# Automatic store for closed 300 mm wafer pods

## Who needs it and why
Packaging fabs keep wafer pods on open racks beside the lines. Operators search for lots and sometimes take the wrong one. They need an enclosed store that accepts a pod, reads its tag, puts it away and hands it back when the fab's host asks. The pod is never opened.

## Goals
- Hold at least 200 pods.
- Make 100 moves an hour, between any two places.
- Handle pods of up to 15 kg.
- Set each pod down within ±1 mm.
- Offer two handover places, with the pod standing 0.9 to 1.15 m above the floor.
- Let people load and unload while the store works, out of reach of its moving machinery.
- Keep hold of the pod in an emergency stop.

## What it must fit
- Pods to SEMI E47.1: shell 390 mm wide, allow 430 mm over the handles, 330 mm high.
- Pods rest on three-pin couplings to SEMI E57.
- Space with doors shut: 7.6 m long, 2.2 m deep, 5.4 m clear height. The floor behind is free only while the store is put up, so service is from the ends and front.
- Empty mass: 3,500 kg at most.
- Supply: 230 V single phase, 16 A.
- Class 1000 cleanroom, air falling from the ceiling, 22 ± 3 °C.
- SEMI S2, including 0.63 g sideways with the store full.

## Making it
- 20 a year.
- The maker is a machine builder working in metal and sheet.
- Volumes don't support tooling meant for long runs. The deburring tumbler takes small parts only.
- The store is put up on site, under the finished ceiling.

---

**What the brief asks of the machine**

A hundred moves an hour leaves 36 s for each. I size the load path for 20 kg, a third over the heaviest pod. The hard cases are a full pod at the fork's reach, an overrun at full speed, and a hand in the port while the robot works.

**1. Two shelf walls with one aisle**

Pods stand on a 450 mm pitch both ways. At that pitch a single wall filling the whole 7.6 x 5.4 m face would hold 16 x 12 = 192, before any room for a floor frame or roof. Two walls facing a robot aisle solve this.

Each wall has 13 columns and nine levels, from 720 to 4,320 mm. The port displaces two three-pod shelves, which leaves 228 places. Eight levels would give 202, and removing one shelf would drop that below 200.

The shelf posts stand behind the pods' handles, where the pod's back is rounded. The column pitch therefore runs on unbroken past each post.

**2. A head that turns, and a fork in two stages**

A fork reaching both ways would save the turn axis. But an unturned pod would meet the far wall with its single rear groove toward the aisle, and that groove's pin would block the blade. So the head turns 180°, and every pod stands with its door to the aisle.

The fork must reach 510 mm. A single 530 mm slide would then overlap its 540 mm base by only 25 mm. With two stages, the middle slide moves 255 mm on a ball screw, and a belt doubles this at the blade.

The blade is 200 mm wide and passes a 212 mm cut-out in each nest. It enters 30 mm low, rises 60 mm and leaves with the pod. It uses the inner coupling places, while the nests use the outer ones.

At full reach, a 20 kg pod gives 196 N x 0.51 m = 100 N m. The slides bring this to about 120 N m, against 200 N m for the turn motor's bearing. Two ribs under the lift bracket stand 140 mm apart, in line with the lift's guide blocks, and carry this moment.

**3. A tall mast on a short track**

The travel rails are 420 mm apart and the mast's top is 4,600 mm above them. A height error of 0.1 mm between the rails becomes 1.1 mm up there. Both track beds are therefore milled in one set-up after the steel floor frame is welded and stress relieved. Two rollers also guide the mast's head along an angle under the roof.

Travel is by rack and pinion. The 750 W motor gives 445 N at 1.6 m/s; accelerating about 250 kg, loaded, at 0.8 m/s² takes 200 N plus drag.

For the lift, a 25 mm ball screw 4 m long would whirl near 200 rpm. At a 25 mm lead it would need about 2,350 rpm for 0.98 m/s. Two 25 mm toothed belts do the job instead. About 60 kg, loaded, needs 590 N to hold and 640 N to accelerate, against 760 N rated. The motor has a spring brake.

Travel and lift close their loops on magnetic scales, so gear play and belt stretch stay out of the position.

**4. Stopping without losing the pod**

The blade's three pins form a triangle whose nearest edges pass only 48 mm from the pod's axis. With its centre about 165 mm up, a pod begins to tip over them at 48 / 165 = 0.29 g, or 2.85 m/s². I limit the quick stop to 3 m/s², which takes 1.6² / (2 x 3) = 0.43 m. With the head straight it tips along the track at 3.3 m/s², too near for an estimated centre; in mid-turn it can lean. So the quick stop must be lowered, and its longer way worked out. Cams hold the speed to 0.6 m/s near each end of the track. A guard hoop has flanges 5 mm from the shell, to catch a pod that leans.

If the controls fail, 250 kg at 1.6 m/s brings 320 J to a 370 J shock absorber, plus 31 J if the motor still pushes with 1,330 N. With the mass only estimated, a larger absorber must be chosen. Stopping in 23 mm means 56 m/s², and I estimate 25 kN m at the mast's foot. Friction under screws shouldn't carry that, so twelve 10 mm dowels locate mast, cheeks and carriage. Their holes are reamed through the paired pieces, which stay a set.

**5. Shuttles between people and robot**

The fork could fetch pods from the operator directly, but it would need about twice the reach and would bring the robot to people's hands. Instead, two shuttles carry pods 500 mm through the wall. Their nests stand 1,010 mm above the floor.

A sheet tunnel closes the way to the shelves. Its mouth is 950 mm from the port's face, beyond the 850 mm that ISO 13857 gives for an arm, and has its own light curtain. While that curtain is clear, the robot works on during loading.

If a front curtain and the tunnel's curtain are both broken, the motion supply drops. With the fork in the tunnel, travel stands still. Stopping fork and lift in 0.2 s asks for 2,000 mm/s x 0.2 s = 400 mm; the front field lies 517 mm before the nest. Each shuttle's pulley slips at 1.1 N m, so it pushes with about 70 N.

A folded sheet lies on the port's front posts and covers both lanes as far as the hood. Without it, a hand from above would pass behind the front curtain unseen, through the 135 mm between curtain and lintel.

**6. Shelves, frame and skin**

The shelves are sand-cast in A356 aluminium. A three-nest shelf weighs about 8 kg, and all 70 about 600 kg. Iron at the same sections would add a tonne and break the mass limit.

At 1,400 shelves a year a pattern is worth having; a pressure die isn't. The shape gets draft, fillets and a flat parting face. Pins are cast on, milled and nickel plated. Four 20 kg pods put about 22 MPa of bending in the wide shelf's spine, against about 80 MPa yield as cast. It sags up to 5 mm and also twists, as the pods stand in front of it. I estimate 7 mm at the aisle edge, against 19 mm between the entering blade's pins and the pod.

Walls are slotted 6063-T6 profile with 5 mm antistatic PVC panels held in the slots. The shelf posts have their own section, with one plain face. Tapped holes there fix every shelf's height, so none can slip. Tall panels have 4 mm of room above, because PVC grows more than the frame. The roof is open and the rear foot slotted, to let the ceiling air through.

**Making**

- Floor frame: S235 bar and tube, sawn, welded, relieved, then machined.
- Mast: its own 6063-T6 extrusion, with rail seats and side pads milled.
- Carriage, cheeks, fork and shuttle plates: milled 6061-T6, anodised; the port's nests are powder coated instead.
- Blade and port pins: turned 304, polished.
- Covers, cabinet, deck and tunnel: laser cut, and folded where they aren't flat. Small exposed sheets are tumbled; large exposed edges are brushed.
- Bought: guides, rack, ball screw, belts, motors, bearings, sensors, light curtains and switchgear.

**Assembly**

1. Level the floor frame on its 28 feet and anchor it; fit rails, rack and conductor rail.
2. Build the carriage and set it on its guide blocks.
3. Lower the mast between the cheeks, dowel and screw it, then thread the belts.
4. Add lift bracket, fork and pod guard.
5. Build each wall flat on the floor and tilt it up. The long walls hook onto the end walls.
6. Fit tunnel, port, service door and cabinet.
7. Hang the shelves from the bottom up, then close the roof and far hatch.
8. Prove the interlocks and teach every nest.

**Check against the brief**

- 200 pods: met, 228.
- 100 moves an hour: met by calculation between shelves, to be tested through the port. The worst move takes two full travels (12 s), four fork strokes at 0.2 m/s² (13 s) and two short lifts (1 s), 26 s in all; at the port the fork may also wait for the shutters.
- 15 kg pods: to be tested. Lift force, turn bearing and shelf spine hold at 20 kg by calculation; the rest of the load path and the fork's droop need a load test.
- ±1 mm: to be tested, with shelves empty and full, and at 19 and 25 °C.
- Two handover places at 0.9 to 1.15 m: met, 1,010 mm.
- Tag and host: each lane has a tag reader; reading and the host's orders are to be tested.
- Loading while working, out of reach of moving machinery: missed for the shuttles, which a hand can reach and which are only limited in push. Each lane needs a front shutter, interlocked so that its shuttle moves only behind it; that slows each handover, and the shutter's drive and closing force must be worked out. The robot is beyond an arm's reach, but the 510 mm lanes let someone lean in further, and travel needs 0.53 s to stop. The supply drops only once an arm is at the mouth, and the robot runs on 0.43 m, so this is missed too: the mouth needs a shutter, locked shut while a front one is open. Its fit must be checked, as the turning fork passes 21 mm from the mouth.
- Pod held in an emergency stop: not shown, as a pod tips in mid-turn at 2.85 m/s², under the quick stop's 3. With that lowered, to be tested, also in mid-turn, where the pod can lean onto the guard hoop.
- SEMI pods and couplings: met; 20 mm remain between 430 mm pods.
- Space: met, 6,868 x 1,992 x 4,876 mm with doors shut.
- Finished ceiling: met; the mast, lifted over the cheeks, reaches 4,823 + 295 = 5,118 mm of 5,400 mm.
- Service from ends and front: met, by a door, a far hatch and the port's doors.
- 3,500 kg: about 2,900 kg estimated, to be weighed.
- 16 A supply: motor ratings total 2,450 W against 3,680 W available; losses, power factor and the 24 V loads must be added; peaks to be tested.
- Class 1000: to be tested.
- SEMI S2 as a whole: not shown; it must be assessed before release.
- 0.63 g: missed for the pods, to be tested for the rest. With 15 kg pods I estimate 6 kN on each anchor of one side; the site's slab must be proved for it, and the posts and ceiling stays worked out. The pods miss it: the nests' front pins stand 80 mm before a pod's axis, so with its centre about 165 mm up it tips into the aisle at 80 / 165 = 0.48 g. Over the nearest edges of the pins' triangle, 60 mm from the axis, it tips at 60 / 165 = 0.36 g. Every nest needs a keeper above the pod, clear of the fork's 30 mm lift; its strength must be worked out, and a shaking test must show that a pod which rocks off its 13 mm pins stays in the nest.

Three weak spots stay open. A worn shelf pin means a new shelf, because the pins are cast on; the buyer must be asked whether that will do. No partition separates the port's lanes, so a hand can reach the neighbouring shuttle; its limited push is the protection. The brief asks for more, so a sheet must part the lanes along the whole stroke. It must be worked out together with the port's cables, which run on the same middle line in the hood and under the deck. A runaway turn at full speed bends its stop post, which must then be replaced; a stouter post or a buffer on it must be worked out.

The front shutters, the mouth's shutter, the nests' keepers, the sheet between the lanes, the lower quick stop, the larger track absorbers and the stouter or buffered turn stop aren't in the model that follows yet, and I won't release it until all seven are.

design.py (build123d, millimetres) builds the pieces and their assembly, and ends with product, the parts list, where each made piece names the folder of its shop programs. Its other words: bodies: what moves as one, the first standing still; joins: how the copies of a body hold; joints: a tree, each at 0 in the pose drawn; couples: gears, screws, belts and cables; cables: drawn only; order: each copy with the way it comes from, and how far; show: about six seconds of the product at work; carries: the load of its use; yearly: how many are made in a year; spec: the ratings, loads, sizes and flows of such a product; drives: what moves each axis; tools: tool points with their payload; harnesses: wires and cables with their ends, holds and runs, cut to length; tolerances: datums, sizes and fits that matter, by piece. Part 1 of 11:

FILE: design.py
"""FOUP stocker for a packaging fab: two shelf walls, a four-axis stacker robot and a manual port with two lanes."""

import math
from collections import defaultdict
from contextlib import contextmanager
from functools import cache
from itertools import accumulate, pairwise

from build123d import *


RIGHT, LEFT, BACK, FRONT, UP, DOWN = (1, 0, 0), (-1, 0, 0), (0, 1, 0), (0, -1, 0), (0, 0, 1), (0, 0, -1)
ORIGIN = (0, 0, 0)
SIDES = (-1, 1)
CUT = Mode.SUBTRACT

# ---- Screws: metric coarse; on robot, track, shelves and shuttles, screws and studs are set in medium thread locker
PITCH = {3: 0.5, 4: 0.7, 5: 0.8, 6: 1, 8: 1.25, 10: 1.5, 12: 1.75, 16: 2}
CLEAR = {3: 3.4, 4: 4.5, 5: 5.5, 6: 6.6, 8: 9, 10: 11, 12: 13.5}
CAP_HEAD = {3: 5.5, 4: 7, 5: 8.5, 6: 10, 8: 13, 12: 18}
BUTTON_HEAD = {3: 5.7, 4: 7.6, 5: 9.5, 6: 10.5}
PRESS_FIT, LEAD_IN = 0.02, 0.6  # of bought pins, keys and bearing rings
HEX_KEY = {3: 2.5, 4: 3, 5: 4, 6: 5, 8: 6, 12: 10}
DOWEL_D, DOWEL_L, DOWEL_DEPTH = 10, 36, 18  # DOWEL_DEPTH: of its blind hole
DOWEL_HOLE = DOWEL_D - PRESS_FIT  # reamed through both pieces while they are screwed together; they stay a set

# ---- Slotted profile on a 30 grid, slot 6, and the panels that stand in its slots
CELL, HALF = 30, 15
SLOT_W, SLOT_LIP, SLOT_ROOM, SLOT_DEPTH = 6.2, 2.2, 16, 9.5
CORE_D, CORE_TAP, LAND_TAP, KEY_HOLE = 5, 22, 12, 5.5
KEY_SLANT, KEY_SOCKET = {30: 18, 60: 24}, 4.5  # of a ball-end key, by the post's width, and how far a connector's socket lies under the profile's face
HEAD_SINK, BURIED_HEAD = 10, (9, 17)  # a screw across a profile bears on its core; where a panel stands over the head, inside the core
PROFILE_R, PROFILE_SKIN, PROFILE_WEB, PROFILE_VOID = 1.5, 2, 3, 10
SLOT_NUT_T, SLOT_NUT_L, NUT_CLIP_L, NUT_CLIP_W, NUT_CLIP_T = 6, 20, 6, 5, 0.4
PANEL_T, PANEL_PLAY = 5, (1, 0.5)  # play in the slots: across, up
TALL_PANEL, TALL_PLAY = 1000, (3, 4)  # PVC outgrows the frame by 0.05 a metre and kelvin: 1.2 in 10 K for the tallest
HOOK_D, HOOK_DEPTH, HOOK_DROP = 11, 4, 25  # a corner post takes the end wall's connectors through holes in its lips, and is let down behind them
SHEET = 2  # covers, cabinet and caps; bent at one thickness
SHEET_BREAK, COVERED_HOLE = 0.3, 20  # of cut edges that a hand meets; smaller holes, but for the cable ties', lie under a screw or fitting
SLOT_TRAVEL = 3  # of the far screw holes in long sheet

# ---- Enclosure
LENGTH, DEPTH, HEIGHT = 6790, 1440, 4870
WALL_Y = DEPTH / 2 - HALF
AISLE_Y = 325  # door posts, inner posts and aisle beams
COLUMN_PITCH, BAY_COLUMNS, FIRST_BAY_X = 450, (3, 3, 4, 3), 555
BAY_X = list(accumulate((n * COLUMN_PITCH for n in BAY_COLUMNS), initial=FIRST_BAY_X))
MID_X = (BAY_X[2] + BAY_X[3]) / 2
POST_W, POST_D = 60, 90
BAY_START = [x + POST_W / 2 for x in BAY_X]
POST_Y = DEPTH / 2 - POST_D / 2
BAY_SPAN, WIDE_SPAN = 3 * COLUMN_PITCH - POST_W, 4 * COLUMN_PITCH - POST_W
HALF_SPAN = (WIDE_SPAN - CELL) / 2
NEAR_SPAN, FAR_SPAN = BAY_X[0] - POST_W / 2 - CELL, LENGTH - BAY_X[-1] - POST_W / 2 - CELL
SIDE_SPAN, AISLE_SPAN = WALL_Y - AISLE_Y - CELL, 2 * AISLE_Y - CELL
BEAM_L, END_L = LENGTH - 2 * CELL, DEPTH - 2 * CELL
SILL_Z, FLOOR_Z, BAND_Z0, BAND_Z1, WALL_Z0, WALL_Z1 = 20, 60, 120, 305, 365, HEIGHT - CELL
ROW_PITCH = 765
ROW_Z = [1105 + k * ROW_PITCH for k in range(5)]  # rails of the front main bays
END_Z = (1990, 3630)  # rails of the front end bays and the door wall
REAR_Z, FAR_Z = (WALL_Z0 + WALL_Z1) / 2, (BAND_Z0 + WALL_Z1) / 2  # rails of the rear wall and the far end wall
HATCH_SCREWS = [(s * AISLE_Y, 300 + k * 990) for s in SIDES for k in range(3)]  # in the far end wall
BASE_W = 60
BASE_Y = DEPTH / 2 - BASE_W / 2
BASE_POST_X = [x - 177 for x in BAY_X]
BASE_STUD_X = [(BASE_POST_X[k] + BASE_POST_X[k + 1]) / 2 for k in (0, 3)]
BAND_SCREW_X, BAND_SCREW_Y = [x + HALF for x in BASE_POST_X[::2]], BASE_Y - HALF  # they hold the band to its wall while that is raised
STUB_Y, TIE_BOLT_D, TIE_BOLT_L, TIE_BOLT_THREAD, TIE_BOLT_HEAD, TIE_BOLT_FLATS = 425, 10, 320, 25, (22, 8), (13, 5)
INNER_POST_X = (BAY_X[0] - HALF, BAY_X[-1] + HALF)
AISLE_BEAM_Z = HEIGHT - CELL
AISLE_TIE_X = [955 + k * 1012 for k in range(6)]
ANCHOR_X = [x - 205 for x in AISLE_TIE_X]
ROOF_PLATE_T, BRACE_LEG, TIE_PLATE_T = 3, 115, 1.5
ROOF_TIES, MID_TIE_X = list(zip(BAY_X, (1, 1, 1, 1, -1))), MID_X - 75  # each tie with the hand of its screws
GUIDE_X0, GUIDE_X1, GUIDE_Y, GUIDE_H, GUIDE_T, GUIDE_SETTING = 90, 6385, 270, 60, 5, 6
GUIDE_SCREW_X, GUIDE_NOTCH = [200 + k * 1220 for k in range(6)], (CELL + 10, 2 * CELL + 10, 5)

# ---- Floor frame and track
TIE_W, TIE_WALL, TIE_R, FOOT_THREAD = 80, 6, 9, 36
TIE_X = [TIE_W / 2, *BAY_X, LENGTH - TIE_W / 2]
SILL_FOOT_X = [130, *(x + 80 for x in BASE_POST_X), LENGTH - 130]
BED_FOOT_X = (180, 1200, 2220, 3120, 4200, 5220, 6240)  # each between two of the rail's screws
BED_X0, BED_X1, BED_Z, BED_OUT, BED_SHOULDER = 40, 6445, 100, 240, 3
FRONT_BED_W, REAR_BED_W, RACK_SHOULDER_W, LIFTING_X = 60, 100, 8, (1400, 5400)
TRACK_Y, TRACK_X0, TRACK_L = 210, 80, 6260
MODULE, PINION_TEETH, RACK_TEETH, RACK_W, RACK_X0, RACK_Y = 2, 30, 900, 24, 90, 154  # RACK_Y: the pitch line
RACK_L = RACK_TEETH * math.pi * MODULE
RACK_SCREWS, RACK_SCREW_Y, RACK_SCREW_L = [tooth * math.pi * MODULE for tooth in range(10, RACK_TEETH, 20)], 13, 25
PINION_R = MODULE * PINION_TEETH / 2
BUSBAR_Y, BUSBAR_X0, BUSBAR_W, BUSBAR_H = -272, 300, 40, 55
BUSBAR_POLE_Z, BUSBAR_STRIP_Y, BUSBAR_WALL, BUSBAR_CAP, BUSBAR_SLOT, BUSBAR_LUG_Y, COLLECTOR_PLAY = (12, 22, 32, 42), -14.5, 4, 5, 9, -28, 3
LINK_POST_X, BUFFER_POST_X, BUFFER_POST_T, BUFFER_POST_W, BUFFER_POST_H = 40, (545, 6365), 20, 80, 74
BUFFER_D, BUFFER_L, BUFFER_Z, BUFFER_PITCH = 45, 103, 100, 1.5  # BUFFER_L: from the post to the nose
STRIKER_L, STRIKER_W, STRIKER_H, STRIKER_SCREWS = 80, 50, 60, [(0, s * 14) for s in SIDES]
END_BEAM_SCREW_Y, POST_LUG_T, POST_LUG_H, POST_LUG_HOLE = 280, 10, 70, 40
FOOT_PAD_T, FOOT_LUG_W, FOOT_ANCHOR, FOOT_ANCHOR_D = 6, 80, 50, 12
SENSOR_X, SENSOR_Y = (-120, -90, -60), -148  # home, near limit, far limit
TRAVEL_SENSORS = [*((x, SENSOR_Y) for x in SENSOR_X), (sum(SENSOR_X[1:]) / 2, -172)]  # the last one reads the slow-down cams
DOG_L, DOG_W, DOG_T, SLOW_CAM_L, SLOW_CAM_W = 40, 42, 6, 515, 16
ROPE_Z, ROPE_OFF, ROPE_PLUNGER, ROPE_EYE_R, ROPE_SOCKET = 560, 21, 145, 9, (-34, 45, 21)  # the aisle's stop rope, behind the rear inner posts

# ---- Pod and its coupling: SEMI E47.1 and E57
POD_W, POD_DOOR_Y, POD_BACK_Y, POD_TOP, POD_FLANGE, POD_FLANGE_Z = 390, 166, -168, 305, 142, 330
POD_HANDLE_Y, POD_HANDLE_Z, GROOVE_APEX = -5, 195, 14.5
NEST_PINS = ((-115, 80), (115, 80), (0, -120))
BLADE_PINS = [(0.8 * x, 0.8 * y) for x, y in NEST_PINS]
PIN_D, PIN_H, PIN_STUD, PIN_SHANK_H, PIN_SHOULDER_R = 12, 13, 8, 7.7, 15
NEST_GAP, NEST_TIP = 212, 100  # the cut-out that the blade passes, and the reach of the nest toward the aisle

# ---- Shelves
NEST_Y = 510
LEVEL_PITCH, PICK = 450, 30  # the blade enters PICK under or over a nest
LEVEL_Z = [720 + k * LEVEL_PITCH for k in range(9)]  # all but the top level
PORT_BAY, PORT_LEVELS = 1, 2  # the shuttles displace the two lowest shelves of this front bay
SHELF_T, SHELF_BACK, SPINE_W, SPINE_H, SHELF_RIB = 7, -172, 28, 38, 8
DRAFT, CAST_R, CAST_STOCK, GATE_W, GATE_L, GATE_H = 1.5, 3, 3, 50, 35, SHELF_T
EAR_Y, EAR_T, EAR_H, EAR_SCREW_Z = NEST_Y - DEPTH / 2 + POST_D, 10, 70, -16
EAR_SINK, EAR_WEB, CAST_STEP = 6, 12, 5  # CAST_STEP: the ledge that a fillet stands on
LABEL_L, LABEL_W, LABEL_Y = 150, 70, -130

# ---- Profile guides: rail width, height, screw; its screws' pitch and length; block width, length, height over the seat, gap under it, hole pitches, thread
# The wide size 15 (MGW15H, SRS15WN) has two rows of screws, 23 apart, and shallow threads in its blocks
GUIDE_25 = dict(rail=(23, 22, 6), screws=(60, 25), block=(48, 84, 40, 5.5), holes=(35, 35, 6))
GUIDE_20 = dict(rail=(20, 17.5, 5), screws=(60, 20), block=(44, 78, 30, 4.6), holes=(32, 36, 5))
GUIDE_20_LONG = dict(rail=(20, 17.5, 5), screws=(60, 20), block=(44, 92, 30, 4.6), holes=(32, 50, 5))
GUIDE_15_WIDE = dict(rail=(42, 9.5, 4), screws=(40, 12), block=(60, 74, 16, 3.4), holes=(45, 35, 4), rows=[s * 23 / 2 for s in SIDES], thread_depth=4.5)

# ---- Robot: x from the turn axis, z from the floor
ROBOT_X, FORK_Z = 720, 4400
TRAVEL_RANGE, LIFT_RANGE, TURN_RANGE, FORK_RANGE = (-10, 5500), (680 - FORK_Z, 10), (-3, 183), (0, NEST_Y + 5)
CARRIAGE_X0, CARRIAGE_X1, CARRIAGE_W, CARRIAGE_T = -620, 40, 580, 20
CARRIAGE_Z = BED_Z + GUIDE_25["block"][2]
CARRIAGE_TOP = CARRIAGE_Z + CARRIAGE_T
TRAVEL_BLOCKS = [(x, s * TRACK_Y) for s in SIDES for x in (-560, -20)]
PINION_X, PINION_Y, PINION_Z, PINION_FACE, PINION_H, BACKLASH = -570, RACK_Y - PINION_R, BED_Z + 2, 22, 50, 0.1
MOTOR_PLATE_T, GEARBOX_HOLES, GEARBOX_PILOT, GEARBOX_SHAFT = 12, 100 / math.sqrt(2), 80, 22  # size 90: bolt circle 100
MOTOR_PLATE_SCREWS = [(s * 35, y) for s in SIDES for y in (-58, 54)]
COLLECTOR_X, READ_HEAD_X, LINK_X, LINK_Z = -280, -200, -560, CARRIAGE_TOP + 25
MAST_BACK, MAST_FACE, MAST_W, MAST_Z0, MAST_Z1 = -520, -360, 200, 300, 4700
MAST_WALL, MAST_FRONT, MAST_CORNER, MAST_SHOULDER, SLING_D, SLING_X, SLING_Z = 6, 12, 22, 3, 40, -95, 4400
MAST_D = MAST_FACE - MAST_BACK
MAST_PAD, MAST_SIDE, MAST_LEAD_IN = 1.5, MAST_W / 2 - 0.03, (1.5, 8)  # the pads on its sides are milled to slip between the cheeks
MAST_BOLT_X, MAST_BOLT_Y = (MAST_CORNER / 2 - MAST_D, -MAST_CORNER / 2), (MAST_W - MAST_CORNER) / 2  # x from the mast's face
CHEEK_T, CHEEK_TOP, CHEEK_TOE, CHEEK_LEDGE, BEARING_FLOAT = 20, 595, 220, 5, 1
CHEEK_BOLT_Z, CHEEK_DOWEL_Z, CAP_SCREWS = (345, 550), (320, 570), [(s * 35, 0, 0) for s in SIDES]
CHEEK_FOOT_X, CHEEK_DOWEL_X, CHEEK_FOOT_Y = (-145, 40, 205), (-115, 175), (MAST_W + CHEEK_T - CHEEK_LEDGE) / 2
LIFT_TEETH, LIFT_BELT_PITCH, LIFT_PULLEY_D, LIFT_BELT_W, LIFT_BELT_T, LIFT_BELT_Y = 24, 10, 74.6, 25, 2, 17.5
PINION_KEYWAY, PULLEY_KEYWAY = (6, 13.8), (8, 18.3)  # width, and depth from the axis: DIN 6885
LIFT_AXIS_X, LIFT_SHAFT_Z, IDLER_Z, IDLER_W, AXLE_D = -25, 230, 4770, 76, 20  # x from the mast's face
HEAD_T, HEAD_EAR_Y, HEAD_EAR_T, HEAD_H, HEAD_NOSE = 20, 42, 20, 115, 10
LIFT_RAIL_Y, LIFT_RAIL_Z, LIFT_RAIL_L, LIFT_SCALE_L = 70, 305, 4180, 3860
LIFT_EDGE_Y = LIFT_RAIL_Y - GUIDE_20["rail"][0] / 2  # the shoulders that locate the rails
ARM_X, ARM_Y0, ARM_T, ROLLER_D = -100, 66, 25, 26
ARM_SCREWS = [(s * 16, 78) for s in SIDES]
ROLLER_SQUEEZE, ROLLER_THROW, ROLLER_STUD_L = 0.1, 1, 36  # preload of each polyurethane tyre; its stud's eccentricity and length
ROLLER_Y = [GUIDE_Y + GUIDE_T / 2 + s * ((GUIDE_T + ROLLER_D) / 2 - ROLLER_SQUEEZE) for s in SIDES]
BOX_D, BOX_W, BOX_H, BOX_Z, CLINCH_HOLE = 120, 480, 660, 720, 5.4
BOX_SCREWS = [(s * MAST_BOLT_Y, z) for s in SIDES for z in (25, BOX_H - 25)]
LID_SCREWS = [(s * (BOX_W / 2 - 11), z) for s in SIDES for z in (60, BOX_H - 60)]
DRIVE_W, DRIVE_H, DRIVE_D, DRIVE_LUG_T = 130, 160, 55, 2.5
BOX_DRIVES = [(s * 142, z) for z in (300, 510) for s in SIDES]
BOX_RAIL_Z, BOX_RAIL_L, DRIVE_PLATE_T = 130, 400, 6
DRIVE_LUGS = [(y, z + s * (DRIVE_H / 2 + 6)) for y, z in BOX_DRIVES for s in SIDES]

# ---- Lift bracket and fork: z from the blade's top face, the fork reaches toward -y
LIFT_PLATE_X = MAST_FACE + GUIDE_20["block"][2]
LIFT_PLATE_T, LIFT_PLATE_W, LIFT_PLATE_Z0, LIFT_PLATE_Z1 = 15, 196, -330, 30
LIFT_BLOCKS = [(s * LIFT_RAIL_Y, z) for s in SIDES for z in (-285, -15)]
LIFT_BUFFER_D, LIFT_BUFFER_L, LIFT_BUFFER_X, LIFT_BUFFER_GAP = 25, 185, LIFT_PLATE_X + LIFT_PLATE_T / 2, 5  # the plate's edges strike them, so far past the range
LIFT_STOP_D, LIFT_STOP_H, LIFT_STOP_SINK, LIFT_STOP_NOTCH = 56, 30, 20, (19, 2 * LIFT_EDGE_Y + 4)
LIFT_STOP_Z = FORK_Z + LIFT_RANGE[1] + LIFT_PLATE_Z1 + LIFT_BUFFER_GAP + LIFT_BUFFER_L
LIFT_STOP_SCREWS = [(s * 86, LIFT_STOP_H / 2) for s in SIDES]
LIFT_HEAD_Z, LIMIT_MAGNET_L = -15, 65
CLAMP_Z, CLAMP_W, CLAMP_H, CLAMP_T = -110, 92, 160, 9
CLAMP_GROOVE = (5.1, 7.5, 2.6)  # floor, mouth and depth, for an AT10 tooth 5 at the tip and 2.5 high, with flanks at 25 degrees
CLAMP_ROOT_R = 0.5
CLAMP_SCREWS = [(s * 38, z) for s in SIDES for z in (-CLAMP_H / 4, CLAMP_H / 4)]
BELT_FACE_X = MAST_FACE + LIFT_AXIS_X + LIFT_PULLEY_D / 2
BRACKET_X0, BRACKET_W, BRACKET_T, BRACKET_TOP = LIFT_PLATE_X + LIFT_PLATE_T, 180, 15, -170
RIB_Y, RIB_T, RIB_L, RIB_H = LIFT_RAIL_Y, 16, 270, 135  # the ribs stand over the guide blocks, and take the reaching fork's moment between them
RIB_TOP_SCREWS, RIB_BACK_SCREWS = (40, 200), (-35, -110)
TURN_D, TURN_H, TURN_BORE, STATOR_HOLES, ROTOR_HOLES = 160, 68, 36, 96, 84
TURN_STOP_R, TURN_STOP_ANGLE = 92, 12.5
TURN_PINS = [(s * TURN_STOP_R * math.cos(math.radians(TURN_STOP_ANGLE)), -TURN_STOP_R * math.sin(math.radians(TURN_STOP_ANGLE))) for s in SIDES]
FORK_L, FORK_W, FORK_BASE_T, FORK_RIB_W = 540, 200, 12, 46
FORK_BASE_Z = BRACKET_TOP + TURN_H
FORK_FLOOR = FORK_BASE_Z + FORK_BASE_T
BLADE_T, SLIDE_T, SLIDE_W, FORK_RAIL_L = 8, 20, 150, 530
SLIDE_TOP = -BLADE_T - GUIDE_15_WIDE["block"][2]
SLIDE_Z = SLIDE_TOP - SLIDE_T
FORK_RIB_Z = SLIDE_Z - GUIDE_15_WIDE["block"][2]
FORK_BLOCK_Y, FORK_BLOCK_SINK = (45, 225), 8
SCREW_X, SCREW_H, SCREW_D, SCREW_LEAD, SCREW_END_D = 62, 22, 12, 10, 8
SCREW_Z = FORK_FLOOR + SCREW_H
NUT_Y, NUT_BRACKET_T, NUT_HOLES = 215, 25, 32
SUPPORT_Y, SUPPORT_T, SUPPORT_HOLES, FORK_STOP_L = (-93, 244), 20, 38, 8
COUPLING_Y, COUPLING_L, FORK_MOTOR_Y, FORK_MOTOR_PLATE_T, FORK_MOTOR_FOOT, FORK_MOTOR_HOLES = -122, 28, -153, 12, 6, 46 / math.sqrt(2)  # bolt circle 46
FORK_BELT_X, FORK_BELT_W, FORK_BELT_T, FORK_IDLER_D, FORK_IDLER_Y, FORK_CLAMP_Y = -86, 9, 1.2, 18.4, 240, 200
FORK_BELT_Z, FORK_BELT_PITCH, FORK_IDLER_TEETH, FORK_IDLER_THROW, FORK_STUD_L = SLIDE_Z + SLIDE_T / 2, 3, 20, 1, 20
ANCHOR_L, TOOTH_D, TOOTH_RISE = 30, 0.6, 0.1  # the small belt clamps; round belt teeth as shares of their pitch
FORK_COVER_T, FORK_COVER_H, FORK_COVER_SCREW_Y = 1, -BLADE_T - 3 - FORK_BASE_Z, (-110, 190)
GUARD_X, GUARD_T, GUARD_SEAM_Z, GUARD_GAP, GUARD_LEG_Y, GUARD_Y = 228, 4, 130, PICK + 5, (70, 125), (-95, 150)
GUARD_CHEEK_Z, GUARD_PLAY = (200, 320), 5  # two flanges flank the pod's shell
GUARD_SCREWS, GUARD_HOLE_D, GUARD_HOLE_PITCH = [(s * 35, 128) for s in SIDES], 72, 105
SENSOR_NOSE, BARREL_SOCKET = 8, (9, 0, -16)  # of a barrel sensor: before its lock nut, and the mouth of its socket
BLADE_SENSOR, FORK_HOME, NEST_SENSOR = (30, 125), (SCREW_X, NUT_Y - 12), (-52, -250)
HOME_SENSOR_NOSE, NEST_SENSOR_TILT = FORK_BASE_T + 3, 20

# ---- Port: x from its middle
PORT_X = (BAY_X[PORT_BAY] + BAY_X[PORT_BAY + 1]) / 2
PORT_W, PORT_D, HOOD_D, PLINTH_H, PLINTH_T = 1470, 540, 320, 105, 4
PORT_SIDE_X = PORT_W / 2 - HALF
PLINTH_GAP, PORT_FEET = 4, [(s * 655, y) for s in SIDES for y in (-790, -1180)]  # the feet stand inside the plinth
KICK_L, KICK_H, KICK_Z, KICK_SEAM, KICK_SCREW_X = 724, 90, 51, 4, 340
KICK_X = [s * (KICK_L + KICK_SEAM) / 2 for s in SIDES]
PORT_REAR_Y, PORT_FRONT_Y, HOOD_Y = -DEPTH / 2 - HALF, -DEPTH / 2 - PORT_D + HALF, -DEPTH / 2 - HOOD_D + HALF
PORT_SPAN, LANE_SPAN, PORT_SIDE_SPAN, HOOD_SIDE_SPAN = PORT_W - 2 * CELL, (PORT_W - 3 * CELL) / 2, PORT_D - 2 * CELL, HOOD_D - 2 * CELL
PORT_RAIL_Z = (PLINTH_H + HALF, 735, 985, 1550)
DECK_RAIL_Z, DECK_Z, DECK_T, DECK_LIP, PORT_POST_TOP, HOOD_TOP = 950, 1000, 1.5, 40, 1565, 1835
PORT_POSTS = [(s * PORT_SIDE_X, y) for y in (PORT_REAR_Y, PORT_FRONT_Y) for s in SIDES] + [(0, PORT_FRONT_Y)]
MULLION_X, JAMB_X, WALL_GAP_Z = 180, 90, PORT_RAIL_Z[1::2]  # the shuttles' beds rest on the opening's lower rail
PORT_BOLT_Z, PORT_DRIVE_Y = WALL_Z0 - HALF, -950
PORT_STOP_AT = (132, 1630)
LANE_X, LANE_W, PORT_NEST_Y, PORT_NEST_Z = 360, 510, -1010, 1010
PORT_LUG_X = [s * LANE_X + k * (DRIVE_H / 2 + 6) for s in SIDES for k in SIDES]
SHUTTLE_STROKE = -NEST_Y - PORT_NEST_Y
LANE_LEDGE, NEST_BACK = 35, -178  # 37 lie between the nest and the lane's end, 32 at the stop pin: ISO 13854 asks 25 for a finger
CURTAIN_X, CURTAIN_Y, CURTAIN_W, CURTAIN_D, CURTAIN_H, CURTAIN_PLAY = (32, PORT_SIDE_X - 32), PORT_FRONT_Y + 40, 28, 30, 600, 0.6
CURTAIN_FOOT, BEAM_W, BEAM_GAP = 40, 14, 26  # a bar's field begins over its foot; BEAM_GAP: the caps' notch for the beams
CURTAINS = [(s * x, CURTAIN_Y) for s in SIDES for x in CURTAIN_X]
TUNNEL_X, TUNNEL_T, TUNNEL_Z0, TUNNEL_Z1, TUNNEL_FLANGE = 639, 3, 690, 1527, 25  # inside sizes of the guard round the shuttles' inner ends
TUNNEL_Y, TUNNEL_SCREW_X, TUNNEL_SCREW_Z = (POST_D - DEPTH / 2, HALF - AISLE_Y), BAY_SPAN / 2 + HALF, (LEVEL_Z[0] + EAR_SCREW_Z, 1490)
AISLE_CURTAIN_H, AISLE_CURTAIN_SCREWS = 840, (100, 780)
CAP_W, MID_CAP_W, CAP_D, CAP_H = 105, 150, 215, 50
COVER_LIP, COVER_PLAY = 20, 0.5  # of the sheet over the lanes: its front lip, and the lip's play before the caps
DECK_SCREW_X, DECK_POST_X, DECK_FLANGE, DECK_FLANGE_Y = 100, BAY_SPAN / 2 + HALF, 30, (-490, -20)
JAMB_NUTS, POST_NUTS = ([(s * x, -DEPTH / 2, DECK_Z + DECK_LIP / 2) for s in SIDES] for x in (JAMB_X, DECK_POST_X))
READER_X, READER_Y = 42, -862
HOOD_SCREWS = [(s * PORT_SIDE_X, y) for s in SIDES for y in (PORT_REAR_Y, HOOD_Y)]

# ---- Shuttle: from the pod's axis at the operator's end
BEARER_Y, SHUTTLE_BED_T = (-90, 210), 12
SHUTTLE_BED_Z = PORT_RAIL_Z[1] + HALF - PORT_NEST_Z
SHUTTLE_SEAT = SHUTTLE_BED_Z + SHUTTLE_BED_T
SHUTTLE_BED_X, SHUTTLE_BED_Y, SHUTTLE_BED_SCREW_X = (-70, 110), (-228, 462), (-58, 98)
SHUTTLE_STOPS, SHUTTLE_CLAMP_Y = [(-18, y) for y in (-217, 397)], 34
SHUTTLE_RAIL_Y, SHUTTLE_RAIL_L = -212, 610
RISER_Y, RISER_Z, RISER_FOOT_T, RISER_SCREW_X = -160, SHUTTLE_SEAT + GUIDE_20_LONG["block"][2], 12, 26
SHUTTLE_TEETH, SHUTTLE_BELT_PITCH, SHUTTLE_PULLEY_D, SHUTTLE_BELT_W, SHUTTLE_BELT_T = 20, 5, 30.7, 10, 1.6
SHUTTLE_BELT_X, SHUTTLE_BELT_H, SHUTTLE_PULLEY_Y, SHUTTLE_IDLER_THROW, SHUTTLE_STUD_L = 70, 18, (-180, 440), 1.5, 29
SHUTTLE_MOTOR_HOLES, SHUTTLE_MOTOR_PILOT = 70 / math.sqrt(2), 50  # size 60: bolt circle 70
PORT_SENSOR = (-140, 0)
GAUGE_Y, GAUGE_BEAM_H, GAUGE_SOCKET, GAUGE_HOLE = 440, 55, (-10, 0, 12), (-55, 260)  # the position sensor, and the hole for its cable

# ---- Doors and operator's side
DOOR_GAP, HINGE_OUT, HINGE_T, HINGE_H = 5, 6, 5, 50
HINGE_SCREW = HALF + DOOR_GAP / 2
DOOR_HEAD_Z, DOOR_Z0, DOOR_MID_Z = 2025, BAND_Z0 + DOOR_GAP, 1195
DOOR_W, DOOR_H = AISLE_SPAN - 2 * DOOR_GAP, DOOR_HEAD_Z - HALF - DOOR_GAP - DOOR_Z0
DOOR_BAR, DOOR_WALL, LATCH_WALL, DOOR_BAR_R, DOOR_SHEET = 40, 3, 4, 6, 1.5
DOOR_HINGE_Z, DOOR_PULL, DOOR_LOCK, SWITCH_Z = (220, 1040, 1850), (205, 1050), (222, 940), 1400
FITTING_HOLES, FITTING_FOOT = 30, 12
WINDOW_W, WINDOW_H, WINDOW_Z = 320, 470, 1550
PORT_DOOR_Z0 = PORT_RAIL_Z[0] + HALF + DOOR_GAP
PORT_DOOR_W, PORT_DOOR_H = LANE_SPAN - 2 * DOOR_GAP, PORT_RAIL_Z[1] - HALF - DOOR_GAP - PORT_DOOR_Z0
PORT_HINGE_Z, PORT_PULL, PORT_LOCK = (215, 640), (138, 428), (122, 314)
PULL_W, PULL_H, PULL_RIM, LOCK_D, CAM_L, STRIKE_T, STRIKE_H = 80, 136, 8, 19, 35, 3, FITTING_HOLES + 24
TWIN_SWITCH_W, TWIN_SWITCH_D, TWIN_SWITCH_FOOT, MAGNET_L = 100, 20, 8, 40  # behind the port's doors
CABINET_D, CABINET_H, CABINET_DOOR_D, CABINET_DOOR_W = 260, END_Z[0] - HALF - WALL_Z0, 15, 370
CABINET_Y = (AISLE_Y + WALL_Y) / 2
CABINET_HINGE_Z, CABINET_SCREW_Z, CABINET_LOCK, ISOLATOR_AT = (490, 1835), (600, 1700), (380, 955), (480, 1130)
DIN_Z, DIN_Y, DIN_L, DUCT_Y = (600, 950, 1330, 1720), -25, 230, 120
PLATE_T, PLATE_SCREWS = 6, [(s * 135, z) for s in SIDES for z in (80, CABINET_H - 80)]
PLATE_X = CABINET_D - SHEET - PLATE_T
DESK_Z, SCREEN_AT, SCREEN_W, SCREEN_H, BUTTON_D = 1172, (-495, 1465), 226, 166, 22
BUTTONS, STOP_AT = [(y, z) for z in (1310, 1248) for y in (-405, -475)], (-580, 1285)
TOWER_Y, TOWER_Z, TOWER_ARM_Y, TOWER_ARM_L, TOWER_ARM_W, TOWER_ARM_H = -828, 2255, -882, 256, 70, 60
TOWER_POLE, TOWER_D, TOWER_TIER, TOWER_NUT_Z, BUZZER_Y = 205, 60, 42, -33, -662
TOWER_ARM_SCREWS = [TOWER_NUT_Z + s * FITTING_HOLES / 2 for s in SIDES]

# ---- Energy chains: link height, width, wall and pitch, bend radius; an end bracket's foot, length and strain relief
LIFT_CHAIN = dict(link=(35, 54, 5, 46), r=75, foot=2.5, end=30, eye=(15, 14))
SENSOR_CHAIN = dict(link=(8, 8.6, 1.5, 10), r=35, foot=2, end=20, eye=(3.5, 4))
CHAIN_Y, CHAIN_Z, CHAIN_END_Z, CHAIN_LEAD, CHAIN_SCREWS, SENSOR_CHAIN_SCREW = 160, 2560, 20, 30, [(-23, s * 19, 0) for s in SIDES], -8
TROUGH_Z, TROUGH_SCREW_Z = (1560, 4300), (1600, 2600, 4200)
FORK_CHAIN_X, FORK_CHAIN_Y, SHUTTLE_CHAIN_X, SHUTTLE_CHAIN_Y, CHAIN_LUG = 94, (-60, 185), -41.4, (115, -130), 14  # y: the fixed and the moving end

# ---- Cable ways: each tie goes through two holes
TIE_HOLE, TIE_SPAN, ENTRY_RIM = 5.5, 14, 6
CROSSING_TIE_Y, FRAME_EARTH, FEED_X = [90 + k * 180 for k in range(-3, 3)], (-20, 420), 410
FLOOR_DUCT_X, FLOOR_DUCT_Y, RISER_DUCT_Z, RISER_DUCT = (170, 2430), -590, (150, 2150), 25
FEED_TIE_X, FEED_RISER, CARRIAGE_LOOM, CARRIAGE_TIE_X, CARRIAGE_TIE_Y = -450, (MAST_BACK - 6, -55), (-10, 0), (-100, -230), (-60, 110)
MAST_TIE_Z, TROUGH_TIE_Z, BOX_TIE_Z, BOX_ENTRY_X = (340, 475, 610), [1610 + k * 140 for k in range(7)], (200, 405, 565), -32
BOX_FLOOR_WAYS, BOX_TOP_WAYS, CABINET_WAYS = {0: 20, FEED_RISER[1]: 9.5}, {0: 15}, {0: 18, -90: 22.5}  # y, and the bundle's diameter
LIFT_EAR_Z, LIFT_TIES, WING_X = -20, ((-35, -15), (55, -62)), -230
TWIST_DROP = 240  # the fork's cables hang free for 870, 350 of it along the turn axis, and are tied with the head at mid-turn: 93 degrees each way
FORK_LOOM_X, FORK_CROSSING_Y = -58, -114
FORK_TIES = ((FORK_LOOM_X, -75), (FORK_LOOM_X, -135), (-86, 120), (-86, -45))
CABINET_ENTRY, MAINS_GLAND, SWITCH_GLAND, CABINET_TIE, CABINET_EARTH = (PLATE_X - 35, 30), (PLATE_X - 35, 85), (120, 1165), (45, 410), (85, 365)
DOOR_TIE, DOOR_EARTH, LOOM_OFF, TOWER_HOLE = (60, 1050), (100, 1200), 115, (-682, TOWER_Z - 36)
PORT_HOLE_Z, PORT_POWER_X, PORT_RAIL_X, PORT_EARTH, APRON_TIE_Z = 160, 110, 32, (190, -990), (420, 600)
PORT_LOOM_Y, PORT_MAINS_Y, PORT_MOTOR_LOOM_X, PLINTH_TIE_X, PLINTH_TIE_Y = -810, -1060, 520, (60, 230), (-1080, -990, -900)
SWITCH_TIE_Y, MOTOR_TIE = (-1170, -1115), (-LANE_X, -1146)

# ---- Circuit boards, in carriers for the top-hat rail: each plug's place and nets
BOARD_L, BOARD_W, BOARD_T, BOARD_Z, PLUG_ROW, HEADER_H = 150, 72, 1.6, 20, 24, 9.2
TRAVEL_SIGNALS, FORK_SIGNALS, SUPPLY = ("HOME", "NEAR", "FAR", "SLOW"), ("RETRACTED", "SEATED", "NEST"), ("+24V", "0V")
SENSOR_SUPPLY, STOP_LOOPS, TAG_BUS = ("+24S", "0V"), ("TEST_A", "PORT_STOP_A", "TEST_B", "PORT_STOP_B"), ("TAG_A", "TAG_B")
HOOD_LOOPS, PORT_DOOR_LOOPS = ("TEST_A", "HOOD_A", "TEST_B", "HOOD_B"), ("HOOD_A", "PORT_STOP_A", "HOOD_B", "PORT_STOP_B")  # stop button and door switch in series
SAFE_STOP = ("STOP_A", "STOP_B")  # pins 3 and 4 of every drive's control plug
AXIS_INPUTS = [(*SAFE_STOP, *inputs) for inputs in (("CLEAR", *TRAVEL_SIGNALS), ("CLEAR",), ("CLEAR",), FORK_SIGNALS)]  # travel, lift, turn, fork
ROPE_LOOPS, AISLE_SIGNALS, POSITIONS = ("TEST_A", "ROPE_A", "TEST_B", "ROPE_B"), ("AISLE_A", "AISLE_B"), ("POSITION1", "POSITION2")
LANE_SIGNALS = [(f"CURTAIN{n}_A", f"CURTAIN{n}_B", f"POD{n}", f"SEATED{n}") for n in (1, 2)]
ROBOT_PLUGS = {
    "J1": ((63, PLUG_ROW), (*SUPPLY, *SAFE_STOP)),
    "J2": ((-30, -PLUG_ROW), (*(net for signal in TRAVEL_SIGNALS for net in (*SENSOR_SUPPLY, signal)), *SENSOR_SUPPLY)),
    "J3": ((35, -PLUG_ROW), [net for signal in FORK_SIGNALS for net in (*SENSOR_SUPPLY, signal)]),
    "J4": ((-28, PLUG_ROW), [net for inputs in AXIS_INPUTS[:2] for net in (*SUPPLY, *inputs)]),
    "J5": ((27, PLUG_ROW), [net for inputs in AXIS_INPUTS[2:] for net in (*SUPPLY, *inputs)]),
}
PORT_PLUGS = {
    "J1": ((0, PLUG_ROW), (*SUPPLY, *TAG_BUS, *STOP_LOOPS, *LANE_SIGNALS[0], *LANE_SIGNALS[1])),
    **{f"J{n}": ((s * 36, -PLUG_ROW), (*SENSOR_SUPPLY, *SENSOR_SUPPLY, a, b, *SENSOR_SUPPLY, pod, *SENSOR_SUPPLY, seated, *SENSOR_SUPPLY, *TAG_BUS))
       for n, s, (a, b, pod, seated) in zip((2, 3), SIDES, LANE_SIGNALS)},
    **{f"J{n}": ((s * 61, PLUG_ROW), (*SUPPLY, *signals[:2], position)) for n, s, signals, position in zip((4, 5), SIDES, LANE_SIGNALS, POSITIONS)},
    "J6": ((-10, -6), HOOD_LOOPS),
    "J7": ((62, -6), PORT_DOOR_LOOPS),
    "J8": ((26, -6), (*SENSOR_SUPPLY, *SENSOR_SUPPLY, *AISLE_SIGNALS, *(net for position in POSITIONS for net in (*SENSOR_SUPPLY, position)))),
    "J9": ((41, PLUG_ROW), AISLE_SIGNALS),
}


# ================================================================ Materials and the list of pieces

PROFILE = dict(material="aluminium 6063-T6", finish="anodised aluminium")
MILLED = dict(material="aluminium 6061-T6", finish="anodised aluminium")
BARE = dict(material="aluminium 6061-T6", finish="aluminium")  # left bright, to conduct to earth
ALU_SHEET = dict(material="aluminium 5052-H32", finish="anodised aluminium")
PAINTED_STEEL = dict(material="mild steel S235", finish="#a0a0a0 paint")
STAINLESS = dict(material="stainless steel 304", finish="stainless steel")
CABINET_STEEL = dict(material="steel DC01", finish="#8c8a9c paint")
YELLOW = dict(material="PVC", finish="#c7d050 plastic")  # antistatic sheet, as all panels
PORT_YELLOW = dict(material="PVC", finish="#d8d818 plastic")
LIGHT_GREY = dict(material="PVC", finish="#d2d2d2 plastic")
DARK_GREY = dict(material="PVC", finish="#787878 plastic")
CLEAR_SHEET = dict(material="PC ESD", finish="clear")
WHITE_SHEET = dict(material="aluminium 5052-H32", finish="white paint")
BOARD = dict(material="FR4", finish="green plastic")
PIECES = {}


def piece_name(function):
    return function.__name__.removeprefix("make_").replace("_", " ").capitalize()


def made(stock, **more):
    """Enters a made piece in the list, under its function's name."""
    def enter(function):
        PIECES[piece_name(function)] = {"folder": function.__name__.removeprefix("make_"), **stock, **more}
        return function
    return enter


def bought(name, finish, grams=None, **more):
    """Enters a bought piece in the list, under its function's name."""
    def enter(function):
        PIECES[piece_name(function)] = {"bought": name, "finish": finish, **({"grams": grams} if grams else {}), **more}
        return function
    return enter


def shifted(point, way, by):
    return tuple(p + w * by for p, w in zip(point, way))


def against(way):
    return tuple(-w for w in way)


def distance_along(point, way):
    return sum(p * w for p, w in zip(point, way))


def corners(dx, dy, z=0, x=0, y=0):
    """Four points, dx by dy, about x, y."""
    return [(x + i * dx / 2, y + j * dy / 2, z) for i in SIDES for j in SIDES]


def threads(points, way, d, length, male=False, pitch=None):
    return [{"male": male, "d": d, "pitch": pitch or PITCH[d], "from": p, "to": shifted(p, way, length)} for p in points]


# ================================================================ Features, used inside BuildPart

def block(xs, ys, zs, mode=Mode.ADD):
    """A box; each size is (from, to), or a width about zero."""
    spans = [sorted(s) if isinstance(s, tuple) else (-s / 2, s / 2) for s in (xs, ys, zs)]
    with Locations(tuple(a for a, _ in spans)):
        Box(*(b - a for a, b in spans), align=Align.MIN, mode=mode)


def rounds(points, way, d, length, mode=Mode.ADD):
    """A cylinder from each point along way."""
    with Locations(*(Plane(p, z_dir=way).location for p in points)):
        Cylinder(d / 2, length, align=(Align.CENTER, Align.CENTER, Align.MIN), mode=mode)


def drill(points, way, d, depth):
    rounds(points, way, d, depth, CUT)


def tap(points, way, d, depth):
    """Blind tapped holes: the core drill runs three pitches past the thread."""
    drill(points, way, d, depth)
    drill(points, way, round(d - PITCH[d], 1), depth + 3 * PITCH[d])


def counterbore(points, way, d, depth, sink=None):
    drill(points, way, CLEAR[d], depth)
    drill(points, way, CAP_HEAD[d] + 1, sink or d + 1)


def countersink(points, way, d, depth):
    drill(points, way, CLEAR[d], depth)
    with Locations(*(Plane(p, z_dir=way).location for p in points)):
        Cone(1.12 * d, d / 2, 0.62 * d, align=(Align.CENTER, Align.CENTER, Align.MIN), mode=CUT)


def prism(plane, outline, depth, radius=0, mode=Mode.ADD):
    """An outline on a plane, its corners rounded, extruded along the plane's normal."""
    with BuildSketch(plane) as sketch:
        Polygon(*outline, align=None)
        if radius:
            fillet(sketch.vertices(), radius)
    extrude(sketch.sketch, depth, dir=plane.z_dir, mode=mode)


def pads(plane, centres, w, h, radius, depth, mode=Mode.ADD):
    """Rounded rectangles on a plane, extruded along its normal."""
    with BuildSketch(plane) as sketch:
        with Locations(*centres):
            RectangleRounded(w, h, radius)
    extrude(sketch.sketch, depth, dir=plane.z_dir, mode=mode)


def upright_slots(plane, centres, d, depth):
    """Slots for screws of this size on a plane, cut along its normal."""
    with BuildSketch(plane) as sketch:
        with Locations(*centres):
            SlotCenterToCenter(SLOT_TRAVEL, CLEAR[d], rotation=90)
    extrude(sketch.sketch, depth, dir=plane.z_dir, mode=CUT)


def turned(steps, way=UP, at=ORIGIN, mode=Mode.ADD):
    """Diameters in a row along an axis: (diameter, from, to)."""
    for d, start, end in steps:
        rounds([shifted(at, way, start)], way, d, end - start, mode)


def lead_in(points, way, d):
    """Chamfers the mouth of a bore at each point."""
    with Locations(*(Plane(p, z_dir=way).location for p in points)):
        Cone(d / 2 + LEAD_IN, d / 2, LEAD_IN, align=(Align.CENTER, Align.CENTER, Align.MIN), mode=CUT)


def tie_holes(points, way, across, depth):
    drill([shifted(p, across, s * TIE_SPAN / 2) for p in points for s in SIDES], way, TIE_HOLE, depth)


def entry_outline(plane, ways, more, depth, mode=Mode.ADD):
    """The cut-out for a cable entry, so much larger all round."""
    w = max(ways.values()) + 2 * (ENTRY_RIM + more)
    pads(plane, [(0, (min(ways) + max(ways)) / 2)], w, w + max(ways) - min(ways), ENTRY_RIM + more, depth, mode)


def stud_outline(d, length):
    """Half the section of a turned stud under z = 0, from its tip: chamfer, thread and relief."""
    pitch = PITCH[d]
    root = d / 2 - 0.7 * pitch
    return [(0, -length), (root, -length), (d / 2, 0.7 * pitch - length), (d / 2, -2 * pitch), (root, -2 * pitch), (root, 0)]


def folded(plane, path, t, depth):
    """Sheet bent along a path, which is the middle of its thickness; the inside radius is one thickness."""
    with BuildSketch(plane) as sketch:
        with BuildLine():
            FilletPolyline(*path, radius=1.5 * t)
        trace(line_width=t)
    extrude(sketch.sketch, depth, dir=plane.z_dir)


def edge_flange(plane, root, way, turn, height, t, depth):
    """A flange on a sheet's edge: it leaves the middle of the thickness at root along way, bends square to the left (turn 1) or right (-1), and is height high outside."""
    with BuildSketch(plane) as sketch:
        with BuildLine():
            bend = JernArc(root, way, 1.5 * t, 90 * turn)
            Line(bend @ 1, bend @ 1 + (bend % 1) * (height - 2 * t))
        trace(line_width=t)
    extrude(sketch.sketch, depth, dir=plane.z_dir)


def pan(plane, w, h, depth, t, lip=0):
    """A sheet w x h on the plane with four sides folded up to depth and relieved corners; the two sides across w turn in by lip."""
    flat_w, flat_h, u, v = w - 4 * t, h - 4 * t, (w - t) / 2, (h - t) / 2
    side = [(w / 2 - lip, depth - t / 2), (u, depth - t / 2), (u, t / 2)] if lip else [(u, depth), (u, t / 2)]
    across = Plane(plane.origin + plane.y_dir * flat_h / 2, x_dir=plane.x_dir, z_dir=-plane.y_dir)
    along = Plane(plane.origin - plane.x_dir * flat_w / 2, x_dir=plane.y_dir, z_dir=plane.x_dir)
    folded(across, side + [(-a, b) for a, b in reversed(side)], t, flat_h)
    folded(along, [(v, depth), (v, t / 2), (-v, t / 2), (-v, depth)], t, flat_w)


def break_edges(part, t, size, where=lambda at: True):
    """Chamfers the cut edges on both faces of a sheet t thick; where picks them by their middles, and a size of 0 leaves them as cut."""
    cut, rolled = set(), set()
    for face in part.faces():
        (cut if 2 * face.area < t * sum(edge.length for edge in face.edges()) else rolled).update(face.edges())
    covered = {edge for edge in cut if edge.is_closed and 2 * edge.radius < COVERED_HOLE and not math.isclose(2 * edge.radius, TIE_HOLE)}
    rims = (cut & rolled) - covered
    if size:
        chamfer([edge for edge in part.edges() if edge in rims and where(edge.center())], size)


def cells(size):
    return [CELL * k + HALF - size / 2 for k in range(size // CELL)]


@cache
def profile_section(w, h, land=False):
    """Slotted aluminium section: a T-slot in each outer cell face, a core bore in each cell, voids between the cells and webs between the cores.
    With a land, the face toward +y has no slots and takes tapped holes."""
    neck, room, floor = SLOT_W / 2, SLOT_ROOM / 2, SLOT_ROOM / 4
    slot = [(floor, -SLOT_DEPTH), (room, floor - SLOT_DEPTH), (room, -SLOT_LIP), (neck, -SLOT_LIP), (neck, 1)]
    shoulder, web = -SLOT_DEPTH - PROFILE_SKIN, PROFILE_WEB / 2 * (min(w, h) > CELL) - HALF
    void = [(SLOT_DEPTH, web), (SLOT_DEPTH, shoulder), (PROFILE_VOID / 2, shoulder + SLOT_DEPTH - PROFILE_VOID / 2), (PROFILE_VOID / 2, -PROFILE_SKIN)]

    def round_faces(us, vs, sides=SIDES):
        return [Location((u, s * h / 2), 90 - 90 * s) for u in us for s in sides] + [Location((s * w / 2, v), -90 * s) for v in vs for s in SIDES]

    with BuildSketch() as section:
        RectangleRounded(w, h, PROFILE_R)
        for flank, places in ((slot, round_faces(cells(w), cells(h), SIDES[:2 - land])), (void, round_faces(cells(w - CELL), cells(h - CELL)))):
            for place in places:
                with Locations(place):
                    Polygon(*flank, *((-u, v) for u, v in reversed(flank)), align=None, mode=CUT)
        with GridLocations(CELL, CELL, w // CELL, h // CELL):
            Circle(CORE_D / 2, mode=CUT)
        if min(w, h) > CELL:
            with GridLocations(CELL, CELL, w // CELL - 1, h // CELL - 1):
                RegularPolygon(-web, 8, major_radius=False, rotation=22.5, mode=CUT)
    return section.sketch


def profile(way, length, w=CELL, h=CELL, tapped=True, land=False):
    """A length of profile from the origin along way, its cores tapped M6 at both ends; w lies along the next axis."""
    plane = {RIGHT: Plane.YZ, BACK: Plane.ZX, UP: Plane.XY}[way]
    extrude(plane * profile_section(w, h, land), length, dir=way)
    if tapped:
        drill([plane.from_local_coords((u, v, s)) for u in cells(w) for v in cells(h) for s in (0, length - CORE_TAP)], way, 6, CORE_TAP)


def cross(points, way, d, size=CELL):
    """Holes right across a profile, through points of its middle plane."""
    drill([shifted(p, way, -size / 2) for p in points], way, d, size)

def sunk_hole(points, way, size=CELL):
    """For M6 screws that point along way across a profile, through points of its middle plane."""
    counterbore([shifted(p, way, -size / 2) for p in points], way, 6, size, HEAD_SINK)


def buried_hole(points, way, size=CELL):
    """Likewise for M5 cap screws, whose heads lie under the slot's floor."""
    cross(points, way, CLEAR[5], size)
    drill([shifted(p, way, -size / 2) for p in points], way, *BURIED_HEAD)


def slanted_key_holes(points, way, side, size=CELL):
    """For the connectors of rails that butt on the face toward way, where another rail or a panel covers the far face: the key leans toward side to pass it"""
    run = (Vector(side) * math.tan(math.radians(KEY_SLANT[size])) - Vector(way)) * size
    drill([shifted(p, way, size / 2 - KEY_SOCKET) for p in points], run, KEY_HOLE, run.length)


# ================================================================ Families of pieces

def plain_profile(way, length, w=CELL, h=CELL, tapped=True):
    with BuildPart() as part:
        profile(way, length, w, h, tapped)
    return part.part


def slot_nut(holes, d=6):
    """Under the lips of a slot that runs along x; the profile's face is z = 0. Its spring clip bears on the slot's floor, so it stays put until its screw comes."""
    flank = [(SLOT_ROOM / 2 - 0.5, -SLOT_LIP), (SLOT_ROOM / 2 - 0.5, -SLOT_LIP - SLOT_NUT_T / 2), ((SLOT_ROOM - SLOT_NUT_T) / 2, -SLOT_LIP - SLOT_NUT_T)]
    length = SLOT_NUT_L + 2 * holes[-1][0]
    leaf = [(length / 2 - NUT_CLIP_L, -SLOT_LIP - SLOT_NUT_T), (length / 2 - 1, -SLOT_DEPTH), (length / 2, -SLOT_DEPTH)]
    with BuildPart() as part:
        prism(Plane.YZ.offset(-length / 2), [(-y, z) for y, z in flank] + flank[::-1], length)
        drill(holes, DOWN, d, SLOT_NUT_T)
        prism(Plane.XZ.offset(-NUT_CLIP_W / 2), leaf + [(x, z + NUT_CLIP_T) for x, z in reversed(leaf)], NUT_CLIP_W)
    return part.part


def panel_blank(span, height):
    """The sheet for an opening span x height, from the middle of the opening's lower edge; it stands on the floor of the lower slot."""
    across, up = TALL_PLAY if height > TALL_PANEL else PANEL_PLAY
    block(span + 2 * SLOT_DEPTH - across, (-SLOT_DEPTH, height + SLOT_DEPTH - up), PANEL_T)


def plain_panel(span, height):
    with BuildPart() as part:
        panel_blank(span, height)
    return part.part


def rail_holes(size, length):
    """Along a rail, at its maker's pitch and equally far from both ends."""
    pitch = size["screws"][0]
    count = (length - 20) // pitch + 1
    return [(length - (count - 1) * pitch) / 2 + k * pitch for k in range(count)]


def rail_seat(size, length):
    """The places of a rail's screws, along it and across."""
    return [(x, y) for x in rail_holes(size, length) for y in size.get("rows", [0])]


def seat_threads(points, h, d, length):
    """The ends of the screws that stand out under a bar h high."""
    return threads([(x, y, 0) for x, y in points], DOWN, d, length - (h - d - 1), male=True)


def seat_screws(points, h, d, length):
    """A cap screw ISO 4762 in each counterbore of a rail or rack h high; they are drawn as one with it"""
    heads = [(x, y, h - d - 1) for x, y in points]
    drill(heads, UP, CAP_HEAD[d] + 1, d + 1)
    rounds(heads, UP, CAP_HEAD[d], d)
    rounds(heads, DOWN, d, length)
    with BuildSketch(Plane.XY.offset(h - 1)) as sockets:
        with Locations(*points):
            RegularPolygon(HEX_KEY[d] / 2, 6, major_radius=False)
    extrude(sockets.sketch, -0.55 * d, mode=CUT)


def own_screws(points, t, d, length):
    """The button screws that come with a bought unit, in its foot t thick; they are drawn as one with it"""
    for x, y in points:
        turned([(d, t - length, t), (BUTTON_HEAD[d], t, t + 0.55 * d)], at=(x, y, 0))
        hexagon(t + 0.55 * d, HEX_KEY[d - 1], 0.35 * d, CUT, (x, y))


def own_threads(points, t, d, length):
    return threads([(x, y, 0) for x, y in points], DOWN, d, length - t, male=True)


def rail_threads(size, length):
    return seat_threads(rail_seat(size, length), *size["rail"][1:], size["screws"][1])


def guide_rail(size, length):
    """A profile rail along x, screwed to its seat through every hole."""
    w, h, d = size["rail"]
    flank = [(w / 2, 0), (w / 2, 0.4 * h), (w / 2 - 0.12 * h, 0.52 * h), (w / 2 - 0.12 * h, 0.66 * h), (w / 2, 0.78 * h), (w / 2, h)]
    with BuildPart() as part:
        prism(Plane.YZ, flank + [(-u, v) for u, v in reversed(flank)], length)
        seat_screws(rail_seat(size, length), h, d, size["screws"][1])
    return part.part


def shock_absorber(d, tail, reach):
    """Its threaded body goes tail deep into a face on z = 0, where its lock ring bears."""
    with BuildPart() as part:
        turned([(d, -tail, reach - 50), (d + 10, 0, 8), (d // 3, reach - 50, reach), (d - 8, reach - 8, reach)])
        chamfer(part.edges().sort_by(Axis.Z)[-1], 1)
        with PolarLocations(d / 2 + 5, 4):
            Box(5, 5, 16, mode=CUT)  # for a hook spanner
    return part.part


def block_holes(size):
    across, along, _ = size["holes"]
    return corners(along, across, size["block"][2])


def block_thread_depth(size):
    return size.get("thread_depth", 1.4 * size["holes"][2])


def block_threads(size):
    return threads(block_holes(size), DOWN, size["holes"][2], block_thread_depth(size))
